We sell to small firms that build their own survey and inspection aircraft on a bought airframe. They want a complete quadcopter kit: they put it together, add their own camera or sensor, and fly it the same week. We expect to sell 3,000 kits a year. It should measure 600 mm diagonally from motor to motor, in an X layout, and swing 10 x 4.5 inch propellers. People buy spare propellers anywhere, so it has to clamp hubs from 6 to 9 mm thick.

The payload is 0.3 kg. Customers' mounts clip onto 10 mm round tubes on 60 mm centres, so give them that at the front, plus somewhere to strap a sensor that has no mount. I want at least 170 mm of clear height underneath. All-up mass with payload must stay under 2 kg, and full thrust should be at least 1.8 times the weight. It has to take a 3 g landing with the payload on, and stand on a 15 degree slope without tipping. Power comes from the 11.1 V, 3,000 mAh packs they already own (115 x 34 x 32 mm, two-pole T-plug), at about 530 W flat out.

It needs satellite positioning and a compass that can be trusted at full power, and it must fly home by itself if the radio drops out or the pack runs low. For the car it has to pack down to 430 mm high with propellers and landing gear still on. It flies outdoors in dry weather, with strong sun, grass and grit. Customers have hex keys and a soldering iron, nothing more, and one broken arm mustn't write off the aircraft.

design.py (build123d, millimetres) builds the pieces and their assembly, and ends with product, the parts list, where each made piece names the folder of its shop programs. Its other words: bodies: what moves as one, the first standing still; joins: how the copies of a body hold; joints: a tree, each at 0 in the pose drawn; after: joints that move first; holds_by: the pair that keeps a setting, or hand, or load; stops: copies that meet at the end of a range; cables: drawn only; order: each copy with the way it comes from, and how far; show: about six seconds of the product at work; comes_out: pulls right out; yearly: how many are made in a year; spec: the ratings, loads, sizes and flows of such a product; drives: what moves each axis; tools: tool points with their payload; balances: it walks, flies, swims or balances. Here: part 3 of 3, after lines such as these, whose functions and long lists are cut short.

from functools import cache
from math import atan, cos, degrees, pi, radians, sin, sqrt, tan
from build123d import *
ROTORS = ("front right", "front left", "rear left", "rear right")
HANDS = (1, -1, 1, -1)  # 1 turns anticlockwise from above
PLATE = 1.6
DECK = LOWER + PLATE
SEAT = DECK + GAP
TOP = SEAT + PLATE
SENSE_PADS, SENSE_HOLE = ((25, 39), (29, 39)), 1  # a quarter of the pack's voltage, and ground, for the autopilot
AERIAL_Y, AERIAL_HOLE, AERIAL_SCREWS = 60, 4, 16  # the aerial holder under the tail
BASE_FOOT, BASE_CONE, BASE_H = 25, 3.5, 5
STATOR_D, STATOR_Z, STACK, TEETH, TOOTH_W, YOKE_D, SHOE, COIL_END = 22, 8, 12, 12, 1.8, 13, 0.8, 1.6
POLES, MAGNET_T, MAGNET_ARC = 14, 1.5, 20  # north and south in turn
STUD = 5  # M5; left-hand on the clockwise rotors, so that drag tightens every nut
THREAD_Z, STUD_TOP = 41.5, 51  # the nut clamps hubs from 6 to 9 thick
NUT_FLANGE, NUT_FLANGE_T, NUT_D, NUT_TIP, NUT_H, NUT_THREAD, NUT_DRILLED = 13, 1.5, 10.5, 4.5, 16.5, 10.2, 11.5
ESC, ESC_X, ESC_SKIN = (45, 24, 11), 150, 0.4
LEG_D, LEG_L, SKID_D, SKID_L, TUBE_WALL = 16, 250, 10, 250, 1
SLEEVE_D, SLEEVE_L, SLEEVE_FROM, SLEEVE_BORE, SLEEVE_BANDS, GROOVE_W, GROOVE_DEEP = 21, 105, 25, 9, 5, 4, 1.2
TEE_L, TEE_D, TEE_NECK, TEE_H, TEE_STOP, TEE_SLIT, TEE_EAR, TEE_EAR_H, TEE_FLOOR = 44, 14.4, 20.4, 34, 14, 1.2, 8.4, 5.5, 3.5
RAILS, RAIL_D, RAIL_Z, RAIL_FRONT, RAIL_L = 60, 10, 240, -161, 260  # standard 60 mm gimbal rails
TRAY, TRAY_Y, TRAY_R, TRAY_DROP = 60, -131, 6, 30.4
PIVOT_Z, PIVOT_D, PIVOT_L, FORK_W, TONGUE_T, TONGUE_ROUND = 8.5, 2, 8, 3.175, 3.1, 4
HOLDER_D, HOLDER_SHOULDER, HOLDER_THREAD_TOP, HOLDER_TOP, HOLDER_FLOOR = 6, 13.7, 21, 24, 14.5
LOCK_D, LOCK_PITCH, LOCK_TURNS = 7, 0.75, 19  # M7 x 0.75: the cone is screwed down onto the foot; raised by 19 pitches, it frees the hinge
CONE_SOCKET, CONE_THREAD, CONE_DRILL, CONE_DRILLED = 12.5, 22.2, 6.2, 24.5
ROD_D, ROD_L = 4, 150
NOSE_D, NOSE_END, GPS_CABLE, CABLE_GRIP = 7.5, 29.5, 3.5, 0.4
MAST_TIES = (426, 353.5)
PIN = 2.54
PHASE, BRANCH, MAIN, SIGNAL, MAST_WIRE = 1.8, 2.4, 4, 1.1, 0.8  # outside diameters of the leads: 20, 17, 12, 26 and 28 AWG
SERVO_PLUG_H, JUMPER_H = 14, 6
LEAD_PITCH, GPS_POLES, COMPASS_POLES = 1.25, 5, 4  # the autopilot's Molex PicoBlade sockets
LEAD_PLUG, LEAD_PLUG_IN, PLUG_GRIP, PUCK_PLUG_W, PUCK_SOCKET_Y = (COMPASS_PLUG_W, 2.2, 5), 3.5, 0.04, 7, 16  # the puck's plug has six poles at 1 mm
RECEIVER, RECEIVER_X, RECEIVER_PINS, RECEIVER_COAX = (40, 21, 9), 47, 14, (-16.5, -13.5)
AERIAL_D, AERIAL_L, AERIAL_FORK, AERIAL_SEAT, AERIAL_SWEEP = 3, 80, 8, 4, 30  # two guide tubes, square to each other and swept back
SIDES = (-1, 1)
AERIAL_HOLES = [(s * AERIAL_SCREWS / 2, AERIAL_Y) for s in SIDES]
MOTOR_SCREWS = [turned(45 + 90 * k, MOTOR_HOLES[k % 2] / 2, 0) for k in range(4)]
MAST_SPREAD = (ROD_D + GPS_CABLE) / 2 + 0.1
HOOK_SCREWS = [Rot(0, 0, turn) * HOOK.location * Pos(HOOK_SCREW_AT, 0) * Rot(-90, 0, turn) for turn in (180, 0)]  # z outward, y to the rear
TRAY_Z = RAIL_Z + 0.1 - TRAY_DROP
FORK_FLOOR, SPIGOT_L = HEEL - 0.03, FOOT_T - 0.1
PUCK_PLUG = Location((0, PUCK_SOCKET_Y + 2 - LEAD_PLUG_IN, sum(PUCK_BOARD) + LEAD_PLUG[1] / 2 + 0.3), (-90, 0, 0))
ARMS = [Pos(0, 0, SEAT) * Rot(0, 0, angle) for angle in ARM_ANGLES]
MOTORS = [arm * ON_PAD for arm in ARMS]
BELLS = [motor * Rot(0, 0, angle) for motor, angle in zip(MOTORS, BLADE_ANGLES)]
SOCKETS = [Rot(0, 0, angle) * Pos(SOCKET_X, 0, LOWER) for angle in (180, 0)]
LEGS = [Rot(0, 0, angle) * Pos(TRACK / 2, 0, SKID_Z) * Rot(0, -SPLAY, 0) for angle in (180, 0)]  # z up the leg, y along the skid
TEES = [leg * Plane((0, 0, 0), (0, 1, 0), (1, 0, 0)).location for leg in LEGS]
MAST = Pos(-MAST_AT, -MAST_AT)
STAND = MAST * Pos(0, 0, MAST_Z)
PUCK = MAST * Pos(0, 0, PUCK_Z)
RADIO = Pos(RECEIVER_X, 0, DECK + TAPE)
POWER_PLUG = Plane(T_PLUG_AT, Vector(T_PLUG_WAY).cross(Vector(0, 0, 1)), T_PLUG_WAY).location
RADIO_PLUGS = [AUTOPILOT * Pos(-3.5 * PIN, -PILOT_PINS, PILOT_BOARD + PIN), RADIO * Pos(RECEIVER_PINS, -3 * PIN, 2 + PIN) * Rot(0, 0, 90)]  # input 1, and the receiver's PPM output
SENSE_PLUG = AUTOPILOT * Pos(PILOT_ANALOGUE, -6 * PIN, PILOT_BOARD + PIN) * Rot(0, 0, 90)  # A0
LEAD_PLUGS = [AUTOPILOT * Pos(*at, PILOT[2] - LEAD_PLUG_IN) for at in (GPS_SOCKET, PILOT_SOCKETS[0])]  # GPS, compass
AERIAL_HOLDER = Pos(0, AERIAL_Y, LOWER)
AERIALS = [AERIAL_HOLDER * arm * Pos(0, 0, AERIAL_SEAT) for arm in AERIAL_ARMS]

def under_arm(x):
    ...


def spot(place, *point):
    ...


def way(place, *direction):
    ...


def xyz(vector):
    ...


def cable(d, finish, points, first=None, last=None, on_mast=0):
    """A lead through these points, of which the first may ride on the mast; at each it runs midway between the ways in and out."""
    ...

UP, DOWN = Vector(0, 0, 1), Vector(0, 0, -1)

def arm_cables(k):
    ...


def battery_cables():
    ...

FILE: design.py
def sensor_cables():
    beside, splice = -MAST_SPREAD, spot(MAST, -9.5, -5, TOP + 11)
    riding = [spot(PUCK * PUCK_PLUG, 0, 0, LEAD_PLUG[2]), spot(PUCK, 0, NOSE_END - 5, 0), spot(PUCK, 0, NOSE_END + 1, 0), spot(PUCK, -0.5, NOSE_END + 12.5, -11.5), spot(PUCK, -2, NOSE_END + 1, -23),
              spot(PUCK, beside, 12.5, -24.5), spot(MAST, beside, 0, MAST_TIES[0] + 1.5), spot(MAST, beside, 0, MAST_TIES[0] - 2), spot(MAST, beside - 3.5, -1, 392),
              spot(MAST, beside, 0, MAST_TIES[1] + 2), spot(MAST, beside, 0, MAST_TIES[1] - 2), spot(MAST, -8.5, -2, 326)]
    leads = [cable(GPS_CABLE, "black", [*riding, splice], last=DOWN, on_mast=len(riding))]
    # the wires sag between the plates: the mast draws 6 mm of them up as it folds
    serial = (((-41, -35, 271.5), (-34.5, -27.5, 269), (-29, -27, 275), (-23, -28, 280.5)), GPS_POLES, {1: "red", 2: "orange", 3: "yellow", 5: "black"})  # 5 V, receive, send, ground; pole 4 is empty
    compass = (((-42, -33, 272), (-36, -20, 268), (-29, -9, 273), (-21, 0.5, 280)), COMPASS_POLES, {2: "brown", 3: "white"})  # clock, data; supply and ground come by the GPS plug
    for k, (plug, (run, poles, colours)) in enumerate(zip(LEAD_PLUGS, (serial, compass))):
        for wire, (pole, colour) in enumerate(colours.items()):
            lane = (wire - (len(colours) - 1) / 2) * 1.15
            shift = Vector(lane, -lane, 0) * 0.7 + Vector(0.8, 0.8, 0) * k
            end = spot(plug, (pole - (poles + 1) / 2) * LEAD_PITCH, 0, LEAD_PLUG[2])
            leads.append(cable(MAST_WIRE, colour, [splice + shift * 0.5, Vector(-42.5, -41.5, TOP + 2) + shift, Vector(-43, -43, SEAT - 6) + shift, *[Vector(p) + shift for p in run], end], DOWN, DOWN))
    for at, row, colour in zip(SENSE_PADS, (1, -1), ("yellow", "black")):  # the pack's voltage
        end = spot(SENSE_PLUG, 0, row * PIN, SERVO_PLUG_H)
        run = [Vector(p) - Vector(row * 0.6, 0, 0) for p in ((25.5, 31, 260), (24.5, 14, 261), (24.5, -4, 264), (25, -16 + row, 272), (25.8, -22 + row * 1.3, 280.5))]
        leads.append(cable(SIGNAL, colour, [(*at, DECK + SIGNAL / 2), *run, end + Vector(5 + row * 1.1, row * 0.7, 4.3 + row * 0.7), end], last=DOWN))
    return leads


def radio_cables():
    leads = []
    for row, colour in zip((-1, 0, 1), ("black", "red", "white")):
        a, b = (spot(plug, 0, row * PIN, SERVO_PLUG_H) for plug in RADIO_PLUGS)
        leads.append(cable(SIGNAL, colour, [a, a + Vector(5, 0, 4.3), (11, -36.5 + row * 1.8, 285.8), (34, -27 + row * 1.3, 284), b + Vector(-3, -4, 7), b], UP, DOWN))
    for side, x, tube in zip(SIDES, RECEIVER_COAX, AERIALS):  # coaxial; the bared last 31 mm of each is the aerial
        run = [Vector(p) + Vector(side * 0.6, side * 0.6, 0) for p in ((32.5, 24, 263), (32, 41, 263), (22, 53, 263))]
        leads.append(cable(SIGNAL, "grey", [spot(RADIO, x, RECEIVER[1] / 2 + 1.5, RECEIVER[2] / 2), *run, (6 + side, AERIAL_Y - 1 + side * 0.6, DECK + 5 - side * 0.6), (side * 0.7, AERIAL_Y, DECK),
                                            spot(AERIAL_HOLDER, side * 0.7, 0, 2.5 - AERIAL_FORK), spot(tube, 0, 0, -0.5), spot(tube, 0, 0, 4), spot(tube, 0, 0, AERIAL_L - 1)], Vector(0, 1, 0)))
    return leads


# ---------------------------------------------------------------- Copies, joins and order
def named(piece, *numbers):
    return [f"{piece}-{n}" for n in numbers]


def share(piece, k, count):
    """The k-th set of so many copies."""
    return named(piece, *range(k * count + 1, (k + 1) * count + 1))


def handed(piece, k):
    """The k-th rotor's copy of a piece that has a thread of each hand."""
    return f"{piece if HANDS[k] > 0 else 'Left-hand ' + piece.lower()}-{k // 2 + 1}"


def put(copies, side=UP, travel=15):
    return {"put": [copies] if isinstance(copies, str) else copies, "from": xyz(Vector(side)), "travel": travel}


def tied(*copies):
    return {"put": list(copies), "in_place": "tied"}


PROPELLERS = ("Red propeller CCW-1", "Red propeller CW-1", "Black propeller CCW-1", "Black propeller CW-1")
SPINNING = ("Flux ring", "Bell cap", "Shaft", "Spring washer", "Shaft clip", "Collar", "Bore ring")
ON_MAST = ["Mast holder-1", "Mast rod-1", "Mast platform-1", "GPS tape-1", "GPS dish-1", "GPS module-1", "Puck plug-1", "GPS lid-1", *named("GPS screw", 1, 2), *named("Mast tie", 1, 2)]


def arm_steps(k):
    n, axis, belly = k + 1, way(MOTORS[k], 0, 0, 1), way(ARMS[k] * under_arm(ESC_X), 0, 0, -1)
    outer, inner = share("Bearing outer ring", k, 2), share("Bearing inner ring", k, 2)
    bell = [{"put": named("Bell cap", n)}, put(named("Shaft", n), -axis, 25), put(named("Flux ring", n), -axis, 25),
            put(share("Magnet", k, POLES)[::2], -axis, 25), put(share("Magnet", k, POLES)[1::2], -axis, 25), put(named("Spring washer", n), -axis, 30)]  # north poles, then south; the bell is then balanced
    motor = [{"put": named("Motor base", n)}, put([outer[0], inner[0]], -axis), put([outer[1], inner[1]], axis), put(named("Stator core", n) + named("Stator winding", n), axis, 30),
             {"group": f"bell {n}", "steps": bell}, put(f"@bell {n}", axis, 35), put(named("Shaft clip", n), way(BELLS[k], -1, 0, 0))]
    arm = [{"put": named("Arm rod", n)}, put(named("Arm", n)), put(share("Root insert", k, 4)), put(share("Post insert", k, 2), DOWN), {"group": f"motor {n}", "steps": motor}, put(f"@motor {n}", axis),
           put(share("Motor washer", k, 4), -axis), put(share("Motor screw", k, 4), -axis),
           put(named("Speed controller sleeve", n) + named("Speed controller board", n), belly), put(share("Bullet connector", k, 3), belly), tied(f"Controller tie-{n}", f"Lead tie-{n}")]
    return [{"group": f"arm {n}", "steps": arm}, put(share("Solder joint", k, 2)), put(f"@arm {n}", UP, 40), put(share("Post screw", k, 2), DOWN)]


def socket_steps(k):
    n = k + 1
    steps = [{"put": named("Leg socket", n)}, put(share("Socket insert", k, 4)), put(named("Pinch nut", n), way(SOCKETS[k], 0, 1, 0))]
    return [{"group": f"socket {n}", "steps": steps}, put(f"@socket {n}", DOWN), put(share("Socket screw", k, 4))]


def hanger_steps(k):
    n = k + 1
    steps = [{"put": named("Rail hanger", n)}, put(share("Hanger insert", k, 2)), put(named("Grommet", n), (0, -1, 0))]
    return [{"group": f"hanger {n}", "steps": steps}, put(f"@hanger {n}", DOWN), put(share("Hanger screw", k, 2))]


def leg_steps(k):
    n, side = k + 1, way(TEES[k], 0, 0, 1)
    steps = [{"put": named("Tee", n)}, put(named("Skid tube", n), way(TEES[k], 1, 0, 0), (SKID_L + TEE_L) / 2 + 5), put(named("Leg tube", n), way(TEES[k], 0, 1, 0), 25)]
    steps += [put(share("Tee nut", k, 3), -side), put(share("Tee screw", k, 3), side, 20)]
    steps += [put(sleeve, way(LEGS[k], 0, -end, 0), SLEEVE_L + 5) for sleeve, end in zip(share("Skid sleeve", k, 2), SIDES)]
    return [{"group": f"leg {n}", "steps": steps}, put(f"@leg {n}", way(LEGS[k], 0, 0, -1), 35), put(named("Pinch screw", n), way(SOCKETS[k], 0, -1, 0), 20)]


def bracket_steps(k):
    n = k + 1
    steps = [{"put": named("Tray bracket", n)}, put(share("Tray insert", k, 2), DOWN), put(share("Hook nut", k, 2), (0, 1, 0))]
    return [{"group": f"bracket {n}", "steps": steps}, put(f"@bracket {n}")]


def propeller_steps(k):
    n, axis = k + 1, way(MOTORS[k], 0, 0, 1)
    ringed = {"group": f"propeller {n}", "steps": [{"put": [PROPELLERS[k]]}, put(named("Bore ring", n), -axis)]}  # and balanced on this ring
    return [ringed, *(put(copy, axis, 25) for copy in (handed("Collet", k), f"Collar-{n}", f"@propeller {n}", handed("Spinner nut", k)))]

def rotor_joins(k):
    n = k + 1
    joins = [[ring_, f"Motor base-{n}", "glue"] for ring_ in share("Bearing outer ring", k, 2)] + [[magnet_, f"Flux ring-{n}", "glue"] for magnet_ in share("Magnet", k, POLES)]
    # the flux ring is also bonded; the collet is closed by its taper, not by a cross screw
    joins += [[f"Stator core-{n}", f"Motor base-{n}", "glue"], [f"Flux ring-{n}", f"Bell cap-{n}", "press"], [f"Shaft-{n}", f"Bell cap-{n}", "press"], [f"Shaft clip-{n}", f"Shaft-{n}", "snap"], [handed("Collet", k), f"Shaft-{n}", "clamp"]]
    joins += [[f"Arm-{n}", f"Arm rod-{n}", "overmould"]] + [[copy, "Power plate-1", "solder"] for copy in share("Solder joint", k, 2)]
    joins += [[f"Bore ring-{n}", PROPELLERS[k], "press"]] + [[insert_, f"Arm-{n}", "press"] for insert_ in share("Root insert", k, 4) + share("Post insert", k, 2)]
    joins += [[f"Controller tie-{n}", held, "tie"] for held in (f"Arm-{n}", f"Speed controller sleeve-{n}")] + [[f"Lead tie-{n}", held, "tie"] for held in [f"Arm-{n}", *share("Bullet connector", k, 3)]]
    return joins


def frame_joins():
    joins = []
    for k in range(2):
        n = k + 1
        joins += [[insert_, f"Leg socket-{n}", "press"] for insert_ in share("Socket insert", k, 4)] + [[f"Leg tube-{n}", f"Leg socket-{n}", "clamp"]]
        joins += [[f"{tube}-{n}", f"Tee-{n}", "clamp"] for tube in ("Leg tube", "Skid tube")]
        joins += [[copy, f"Skid tube-{n}", "press"] for copy in share("Skid sleeve", k, 2)]
        joins += [[copy, f"Rail-{n}", "press"] for copy in share("Grommet", k, 2) + share("Rail plug", k, 2)] + [[f"Rail-{n}", copy, "clamp"] for copy in named("Tray bracket", 1, 2)]
        joins += [[insert_, f"Tray bracket-{n}", "press"] for insert_ in share("Tray insert", k, 2)]
        joins += [[f"Autopilot tape-{n}", copy, "glue"] for copy in ("Power plate-1", "Autopilot case-1")] + [[f"Mast tie-{n}", "Mast rod-1", "tie"]]
        joins += [[f"Jumper-{n}", "Autopilot board-1", "press"]]
    for k in range(4):
        joins += [[insert_, f"Rail hanger-{k + 1}", "press"] for insert_ in share("Hanger insert", k, 2)] + [[f"Grommet-{k + 1}", f"Rail hanger-{k + 1}", "snap"]]
    joins += [[plug, "Autopilot board-1", "press"] for plug in share("Servo plug", 0, 6)] + [["Servo plug-7", "Receiver-1", "press"], ["Puck plug-1", "GPS module-1", "press"], ["T-plug-1", "T-socket-1", "press"]]
    joins += [["GPS plug-1", "GPS socket-1", "press"], ["Sensor plug-1", "Autopilot socket-1", "press"]]
    joins += [["Mast pin-1", "Mast post-1", "press"]] + [["Mast rod-1", copy, "glue"] for copy in ("Mast holder-1", "Mast platform-1")]
    joins += [["GPS tape-1", copy, "glue"] for copy in ("Mast platform-1", "GPS dish-1")] + [["Receiver tape-1", copy, "glue"] for copy in ("Power plate-1", "Receiver-1")]
    return joins + [["Battery pad-1", "Power plate-1", "glue"], ["Battery strap-1", "Battery-1", "tie"], ["Battery strap-1", "Power plate-1", "tie"], ["Relief tie-1", "Power plate-1", "tie"]]


def made(name, material, finish, **more):
    return {name: {"folder": name.lower().replace(" ", "_").replace("-", "_"), "material": material, "finish": finish, **more}}


def bought(name, sold_as, material, finish, grams, **more):
    return {name: {"bought": sold_as, "material": material, "finish": finish, "grams": grams, **more}}


def standard(sold_as, *names, **more):
    return {name: {"bought": sold_as, **more} for name in names}


def thread(male, d, pitch, start, end):
    return {"male": male, "d": d, "pitch": pitch, "from": list(start), "to": list(end)}


NYLON, ALLOY, BLACK, GOLD = "PA6-GF30", "aluminium 6061-T6", "#2b2c30 plastic", "#f0a020 anodised aluminium"
CARBON = ("carbon fibre", "#48494d plastic")
WOUND_STATOR = "wound stator 2212 for a brushless outrunner motor, 12 slots, 930 KV, 11.1 V, 12 A"
BALL_BEARING = "ball bearing R2-5ZZ, 3.175 x 7.938 x 3.571"
CONTROLLER = "brushless speed controller 30 A, 2 to 4 cells, with low-voltage cut-off and 5 V 2 A regulator"
T_MALE = "T-plug connector, male, 60 A continuous, 75 A peak, with heat-shrink sleeves"
AERIAL_MOUNT = "V-type receiver aerial holder with two guide tubes 3 x 80"
APM = "APM 2.8 autopilot module, 5 V, with gyroscopes, accelerometers and barometer"
TIE = ("pa66", "white plastic")
STUD_THREAD, SPINNER_THREAD = thread(True, STUD, 0.8, (0, 0, THREAD_Z), (0, 0, STUD_TOP)), thread(False, STUD, 0.8, (0, 0, 0), (0, 0, NUT_THREAD))

product = {
    "name": "Quadcopter kit",
    "yearly": 3000,
    "pieces": {
        **made("Power plate", "FR4", "#26272c plastic"), **made("Top plate", "FR4", "#26272c plastic"), **made("Tray", "FR4", "#26272c plastic"),
        **made("Arm", NYLON, BLACK), **made("Leg socket", NYLON, BLACK), **made("Tee", NYLON, BLACK), **made("Rail hanger", NYLON, BLACK), **made("Tray bracket", NYLON, BLACK),
        **made("Skid sleeve", "foam", "black foam"), **made("Rail plug", "TPE", "black plastic"), **made("Grommet", "rubber EPDM", "black rubber"),
        **made("Motor base", ALLOY, GOLD, threads=[thread(False, 3, 0.5, (x, y, 0), (x, y, BASE_H)) for x, y in MOTOR_SCREWS]), **made("Bell cap", ALLOY, GOLD),
        **made("Flux ring", "free-cutting steel 11SMnPb30", "nickel"), **made("Shaft", "stainless steel 420", "stainless steel"),
        **made("Collet", ALLOY, "aluminium", threads=[STUD_THREAD]), **made("Left-hand collet", ALLOY, "aluminium", threads=[{**STUD_THREAD, "left": True}]),
        **made("Spinner nut", ALLOY, "polished aluminium", threads=[SPINNER_THREAD]), **made("Left-hand spinner nut", ALLOY, "polished aluminium", threads=[{**SPINNER_THREAD, "left": True}]),
        **made("Collar", ALLOY, "aluminium"), **made("Bore ring", "PP", BLACK),
        **{f"{colour} propeller {hand}": {"folder": f"propeller_{hand.lower()}", "material": NYLON, "finish": finish} for colour, finish in (("Red", "#f4485c plastic"), ("Black", "#33363f plastic")) for hand in ("CCW", "CW")},
        **made("Mast foot", ALLOY, "black anodised"),
        **made("Mast post", ALLOY, "black anodised", threads=[thread(False, 3, 0.5, (0, 0, -SPIGOT_L), (0, 0, FORK_FLOOR))]),
        **made("Mast holder", ALLOY, "black anodised", threads=[thread(True, LOCK_D, LOCK_PITCH, (0, 0, HOLDER_SHOULDER), (0, 0, HOLDER_THREAD_TOP))]),
        **made("Mast cone", ALLOY, "black anodised", threads=[thread(False, LOCK_D, LOCK_PITCH, (0, 0, CONE_SOCKET), (0, 0, CONE_THREAD))]),
        **made("Mast platform", ALLOY, "black anodised"),
        **made("GPS lid", "ASA", BLACK), **made("GPS dish", "ASA", BLACK),
        **bought("Stator core", WOUND_STATOR, "silicon steel", "dark grey steel", 11), **bought("Stator winding", WOUND_STATOR, "copper", "copper", 7.5),
        **bought("Magnet", "neodymium arc magnet N42SH, 12 x 4.2 x 1.5", "neodymium", "nickel", 0.56),
        **bought("Bearing outer ring", BALL_BEARING, "steel", "steel", 0.55), **bought("Bearing inner ring", BALL_BEARING, "steel", "steel", 0.25),
        **bought("Spring washer", "curved spring washer 3.4 x 6.2 x 0.1, free height 1.2", "spring steel", "steel", 0.02), **standard("DIN6799 2.3", "Shaft clip"),
        **bought("Speed controller sleeve", CONTROLLER, "PVC", "#1c1d22 plastic", 2), **bought("Speed controller board", CONTROLLER, "FR4", "#1f3f9a plastic", 21),
        **bought("Bullet connector", "bullet connector pair 3.5 mm, 40 A, in heat-shrink sleeve", "brass", "#4a6ee0 plastic", 1.3),
        **bought("Autopilot case", APM, "ABS", "#17171a plastic", 11), **bought("Autopilot board", APM, "FR4", "#202024 plastic", 19), **bought("Autopilot socket", APM, "pa66", "#d8d4c8 plastic", 0.3),
        **bought("GPS module", "GPS receiver module with compass and 25 mm ceramic antenna, 5 V", "FR4", "#1f3f9a plastic", 15),
        **bought("Receiver", "radio receiver module 2.4 GHz, 6 channels with PPM output and two coaxial aerials, 5 V", "ABS", "black plastic", 8),
        **bought("Aerial holder", AERIAL_MOUNT, "pa66", "black plastic", 1.8, threads=[thread(False, 2.5, 0.45, (x, 0, 0), (x, 0, -5)) for x, _ in AERIAL_HOLES]), **bought("Aerial tube", AERIAL_MOUNT, "PP", "black plastic", 0.3),
        **bought("Servo plug", "servo lead plug, 3 poles, 2.54 mm", "pa66", "black plastic", 0.3), **bought("Jumper", "jumper plug, 2 poles, 2.54 mm", "pa66", "black plastic", 0.1),
        **bought("GPS socket", APM, "pa66", "#d8d4c8 plastic", 0.3), **bought("GPS plug", "keyed lead plug, 5 poles, 1.25 mm, Molex PicoBlade", "pa66", "#d8d4c8 plastic", 0.1),
        **bought("Sensor plug", "keyed lead plug, 4 poles, 1.25 mm, Molex PicoBlade", "pa66", "#d8d4c8 plastic", 0.1), **bought("Puck plug", "keyed lead plug, 6 poles, 1 mm", "pa66", "#d8d4c8 plastic", 0.1),
        **bought("Solder joint", "solder SAC305", "tin", "tin", 0.2),
        **bought("Battery", "lithium polymer battery pack 3S 11.1 V 3000 mAh 30C", "lithium polymer", "#1a1b26 plastic", 278),
        **bought("Battery strap", "hook-and-loop battery strap 16 x 200", "fabric", "black fabric", 3, flexible=True),
        **bought("T-plug", T_MALE, "pa66", "#c8303c plastic", 2), **bought("Red sleeve", T_MALE, "PVC", "red rubber", 0.1), **bought("Black sleeve", T_MALE, "PVC", "black rubber", 0.1),
        **bought("T-socket", "T-plug connector, female, 60 A continuous, 75 A peak", "pa66", "#c8303c plastic", 2.5),
        **bought("Arm rod", "carbon fibre rod 7 x 198", *CARBON, 11.8),
        **bought("Leg tube", "carbon fibre tube 16 x 14 x 250", *CARBON, 18), **bought("Skid tube", "carbon fibre tube 10 x 8 x 250", *CARBON, 11),
        **bought("Rail", "carbon fibre tube 10 x 8 x 260", *CARBON, 11.4), **bought("Mast rod", "carbon fibre rod 4 x 150", "carbon fibre", "black plastic", 2.9),
        **bought("Controller tie", "cable tie 2.5 x 160, nylon, 80 N", *TIE, 0.4, flexible=True), **bought("Lead tie", "cable tie 2.5 x 160, nylon, 80 N", *TIE, 0.35, flexible=True),
        **bought("Mast tie", "cable tie 2.5 x 100, nylon, 80 N", *TIE, 0.15, flexible=True), **bought("Loom tie", "cable tie 2.5 x 100, nylon, 80 N", *TIE, 0.15, flexible=True),
        **bought("Relief tie", "cable tie 2.5 x 100, nylon, 80 N", *TIE, 0.15, flexible=True),
        **bought("GPS tape", "double-sided foam tape pad 18 x 18 x 1", "foam", "black foam", 0.1), **bought("Autopilot tape", "double-sided foam tape pad 36 x 18 x 2", "foam", "black foam", 0.3),
        **bought("Receiver tape", "double-sided foam tape pad 32 x 18 x 1", "foam", "black foam", 0.1), **bought("Battery pad", "self-adhesive foam pad 60 x 30 x 2", "foam", "black foam", 0.7),
        **standard("INSERT M2.5x4", "Root insert", "Post insert", "Socket insert", "Hanger insert", "Tray insert"),
        **standard("ISO4762 M2.5x6", "Top screw", "Post screw", "Socket screw", "Hanger screw", "Tray screw", "Aerial screw", finish="zinc steel"),
        **standard("ISO4762 M2.5x8", "Foot screw", finish="zinc steel"), **standard("ISO4762 M2.5x10", "Tee screw", finish="zinc steel"), **standard("ISO10511 M2.5", "Tee nut", "Hook nut"),
        **standard("ISO4762 M3x8", "Motor screw", finish="zinc steel"), **standard("ISO7089 M3", "Motor washer"),
        **standard("ISO4762 M3x12", "Pinch screw", finish="zinc steel"), **standard("ISO10511 M3", "Pinch nut"),
        **standard("ISO7380 M2.5x12", "Hook screw"), **standard("ISO7380 M3x8", "Mast screw", finish="zinc steel"), **standard("ISO2338 2x8", "Mast pin"), **standard("TAPPING 2.2x8", "GPS screw"),
    },
    "bodies": {"frame": ["Power plate-1"], "mast": ON_MAST, "mast sleeve": ["Mast cone-1"],
               **{f"{rotor} rotor": [f"{piece}-{k + 1}" for piece in SPINNING] + share("Magnet", k, POLES) + share("Bearing inner ring", k, 2) + [PROPELLERS[k], handed("Collet", k), handed("Spinner nut", k)]
                  for k, rotor in enumerate(ROTORS)}},
    "joins": frame_joins() + [join for k in range(4) for join in rotor_joins(k)],
    "joints": [{"name": rotor, "type": "hinge", "on": "frame", "moves": f"{rotor} rotor", "at": xyz(spot(motor, 0, 0, STATOR_Z + STACK / 2)), "axis": list(way(motor, 0, 0, 1))} for rotor, motor in zip(ROTORS, MOTORS)]
    + [{"name": "mast fold", "type": "hinge", "on": "frame", "moves": "mast", "at": xyz(spot(STAND, 0, 0, PIVOT_Z)), "axis": [-1, 0, 0], "range": [0, 90],
        "after": {"mast lock": LOCK_TURNS * 360}, "holds_by": ["Mast cone-1", "Mast foot-1"]},
       {"name": "mast lock", "type": "screw", "on": "mast", "moves": "mast sleeve", "at": xyz(spot(STAND, 0, 0, HOLDER_SHOULDER)), "axis": [0, 0, 1], "pitch": LOCK_PITCH, "range": [0, LOCK_TURNS * 360], "comes_out": True}],
    "stops": [{"joint": "mast fold", "at": end, "between": ["Mast holder-1", "Mast post-1"]} for end in (0, 90)] + [{"joint": "mast lock", "at": 0, "between": ["Mast cone-1", "Mast foot-1"]}],
    # 0.0103 N m/A: rated at 12 A for a minute, peak at 15 A for seconds; 930 rpm/V on 11.1 V unloaded, about 7200 rpm and 8 N with the propeller
    "drives": [{"joint": rotor, "by": [f"Stator core-{k + 1}", f"Flux ring-{k + 1}"], "rated": 0.12, "peak": 0.15, "speed": 10300 * 6, "brake": False} for k, rotor in enumerate(ROTORS)],
    "tools": [{"on": "Tray-1", "at": [0, TRAY_Y, TRAY_Z - PLATE], "payload_kg": 0.3}],
    "balances": True,
    # 11.1 V, 48 A for a minute and 62 A peak: battery (90 A), 12 AWG leads, T-plug (the only switch: pulling it stops all four drives), the power plate's two planes, a 17 AWG pair to each 30 A controller.
    # Each motor: three phases at 12 A, 15 A peak, from its controller, through 3.5 mm bullet connectors. It has no encoder or brake; the controller follows its back-EMF.
    # Like all such aircraft it has no fuse or protection board, which would cut the drives in flight. A 10k/3k3 divider on the power plate gives the pack's voltage to input A0, by the yellow and black pair:
    # at 10.5 V the autopilot flies home and lands, long before the controllers cut back at 9 V.
    # 5 V, 2 A: the front right controller's regulator, by its red wire and the jumper on JP1, to the autopilot, and from there to receiver and GPS.
    # Signals: outputs 1 to 4 by the orange wires to front right, rear left, front left and rear right; GPS and compass by the mast cable, which has a keyed plug at each end;
    # the receiver by one PPM lead to input 1, with the jumper across inputs 2 and 3 that selects PPM. Its two aerials hang under the tail, clear of copper, carbon and battery.
    # If the radio link is lost, the autopilot flies home and lands. Only disarming stops the pulses.
    "cables": [lead for k in range(4) for lead in arm_cables(k)] + battery_cables() + sensor_cables() + radio_cables(),
    "order": [
        {"put": ["Power plate-1"]}, tied("Relief tie-1"),
        *[step for k in range(2) for step in socket_steps(k)],
        *[step for k in range(4) for step in hanger_steps(k)],
        *[step for k in range(4) for step in arm_steps(k)],
        *[step for k in range(2) for step in leg_steps(k)],
        put(named("Rail", 1, 2), (0, -1, 0), RAIL_L),
        {"group": "tray", "steps": [{"put": ["Tray-1"]}, *[step for k in range(2) for step in bracket_steps(k)], put(share("Tray screw", 0, 4), DOWN)]},
        put("@tray", (0, -1, 0), TRAY + 10), *[put(named("Hook screw", k + 1, k + 3), way(hook, 0, 0, 1)) for k, hook in enumerate(HOOK_SCREWS)],
        put(named("Rail plug", 1, 3), (0, -1, 0)), put(named("Rail plug", 2, 4), (0, 1, 0)),
        put(["Aerial holder-1", *named("Aerial tube", 1, 2)], DOWN), put(named("Aerial screw", 1, 2)),
        put("Battery pad-1", DOWN), put("Battery-1", DOWN, 50), tied("Battery strap-1"),
        put(named("Autopilot tape", 1, 2) + ["Receiver tape-1"]),
        put(["Autopilot case-1", "Autopilot board-1", *share("Autopilot socket", 0, 3), "GPS socket-1"], UP, 40), put("Receiver-1", UP, 40),
        # every plug goes in while the frame is open; the mast cable's free end is then led up through the front right arm, and through the top plate as that comes down
        *[put(copy) for copy in named("Jumper", 1, 2) + ["GPS plug-1", "Sensor plug-1"] + share("Servo plug", 0, 7)], tied("Loom tie-1"),
        {"group": "hinge", "steps": [{"put": ["Mast post-1"]}, put("Mast holder-1"), put("Mast pin-1", (1, 0, 0))]},
        {"group": "cover", "steps": [{"put": ["Top plate-1"]}, put("Mast foot-1"), put("@hinge"), put("Mast screw-1", DOWN)]},
        put("@cover"), put(share("Top screw", 0, 14) + named("Foot screw", 1, 2)),
        # the platform is bonded with its two holes square to the hinge's pin, which sets the compass's heading
        put("Mast rod-1"), put("Mast cone-1", UP, HOLDER_FLOOR + ROD_L + 5), put("Mast platform-1"), put("GPS tape-1"),
        {"group": "puck", "steps": [{"put": ["GPS module-1"]}, put("Puck plug-1", (0, 1, 0)), put("GPS dish-1", DOWN), put("GPS lid-1"), put(named("GPS screw", 1, 2), DOWN)]},
        put("@puck"), tied(*named("Mast tie", 1, 2)),
        *[step for k in range(4) for step in propeller_steps(k)],
        put(["T-plug-1", "Red sleeve-1", "Black sleeve-1"], -way(POWER_PLUG, 0, 0, 1)), put("T-socket-1", way(POWER_PLUG, 0, 0, 1)),
    ],
    "show": [{"move": {rotor: hand * (both + hand * yaw) for rotor, hand in zip(ROTORS, HANDS)}, "seconds": 1.6, "steady": True} for both, yaw in ((360, 0), (1620, 0), (2880, 360))]
    + [{"move": {"mast lock": LOCK_TURNS * 360}, "seconds": 0.7}, {"move": {"mast fold": 90}, "seconds": 0.9}],
    "spec": {"grams": 1260, "volts": 11.1, "watts": 530,
             # each rotor's full thrust, and the payload in a 3 g landing
             "loads": [{"on": f"Motor base-{k + 1}", "newtons": 8.3, "way": xyz(way(motor, 0, 0, 1)), "at": xyz(motor.position)} for k, motor in enumerate(MOTORS)]
             + [{"on": "Tray-1", "newtons": 9, "way": [0, 0, -1], "at": [0, TRAY_Y, TRAY_Z]}]},
}
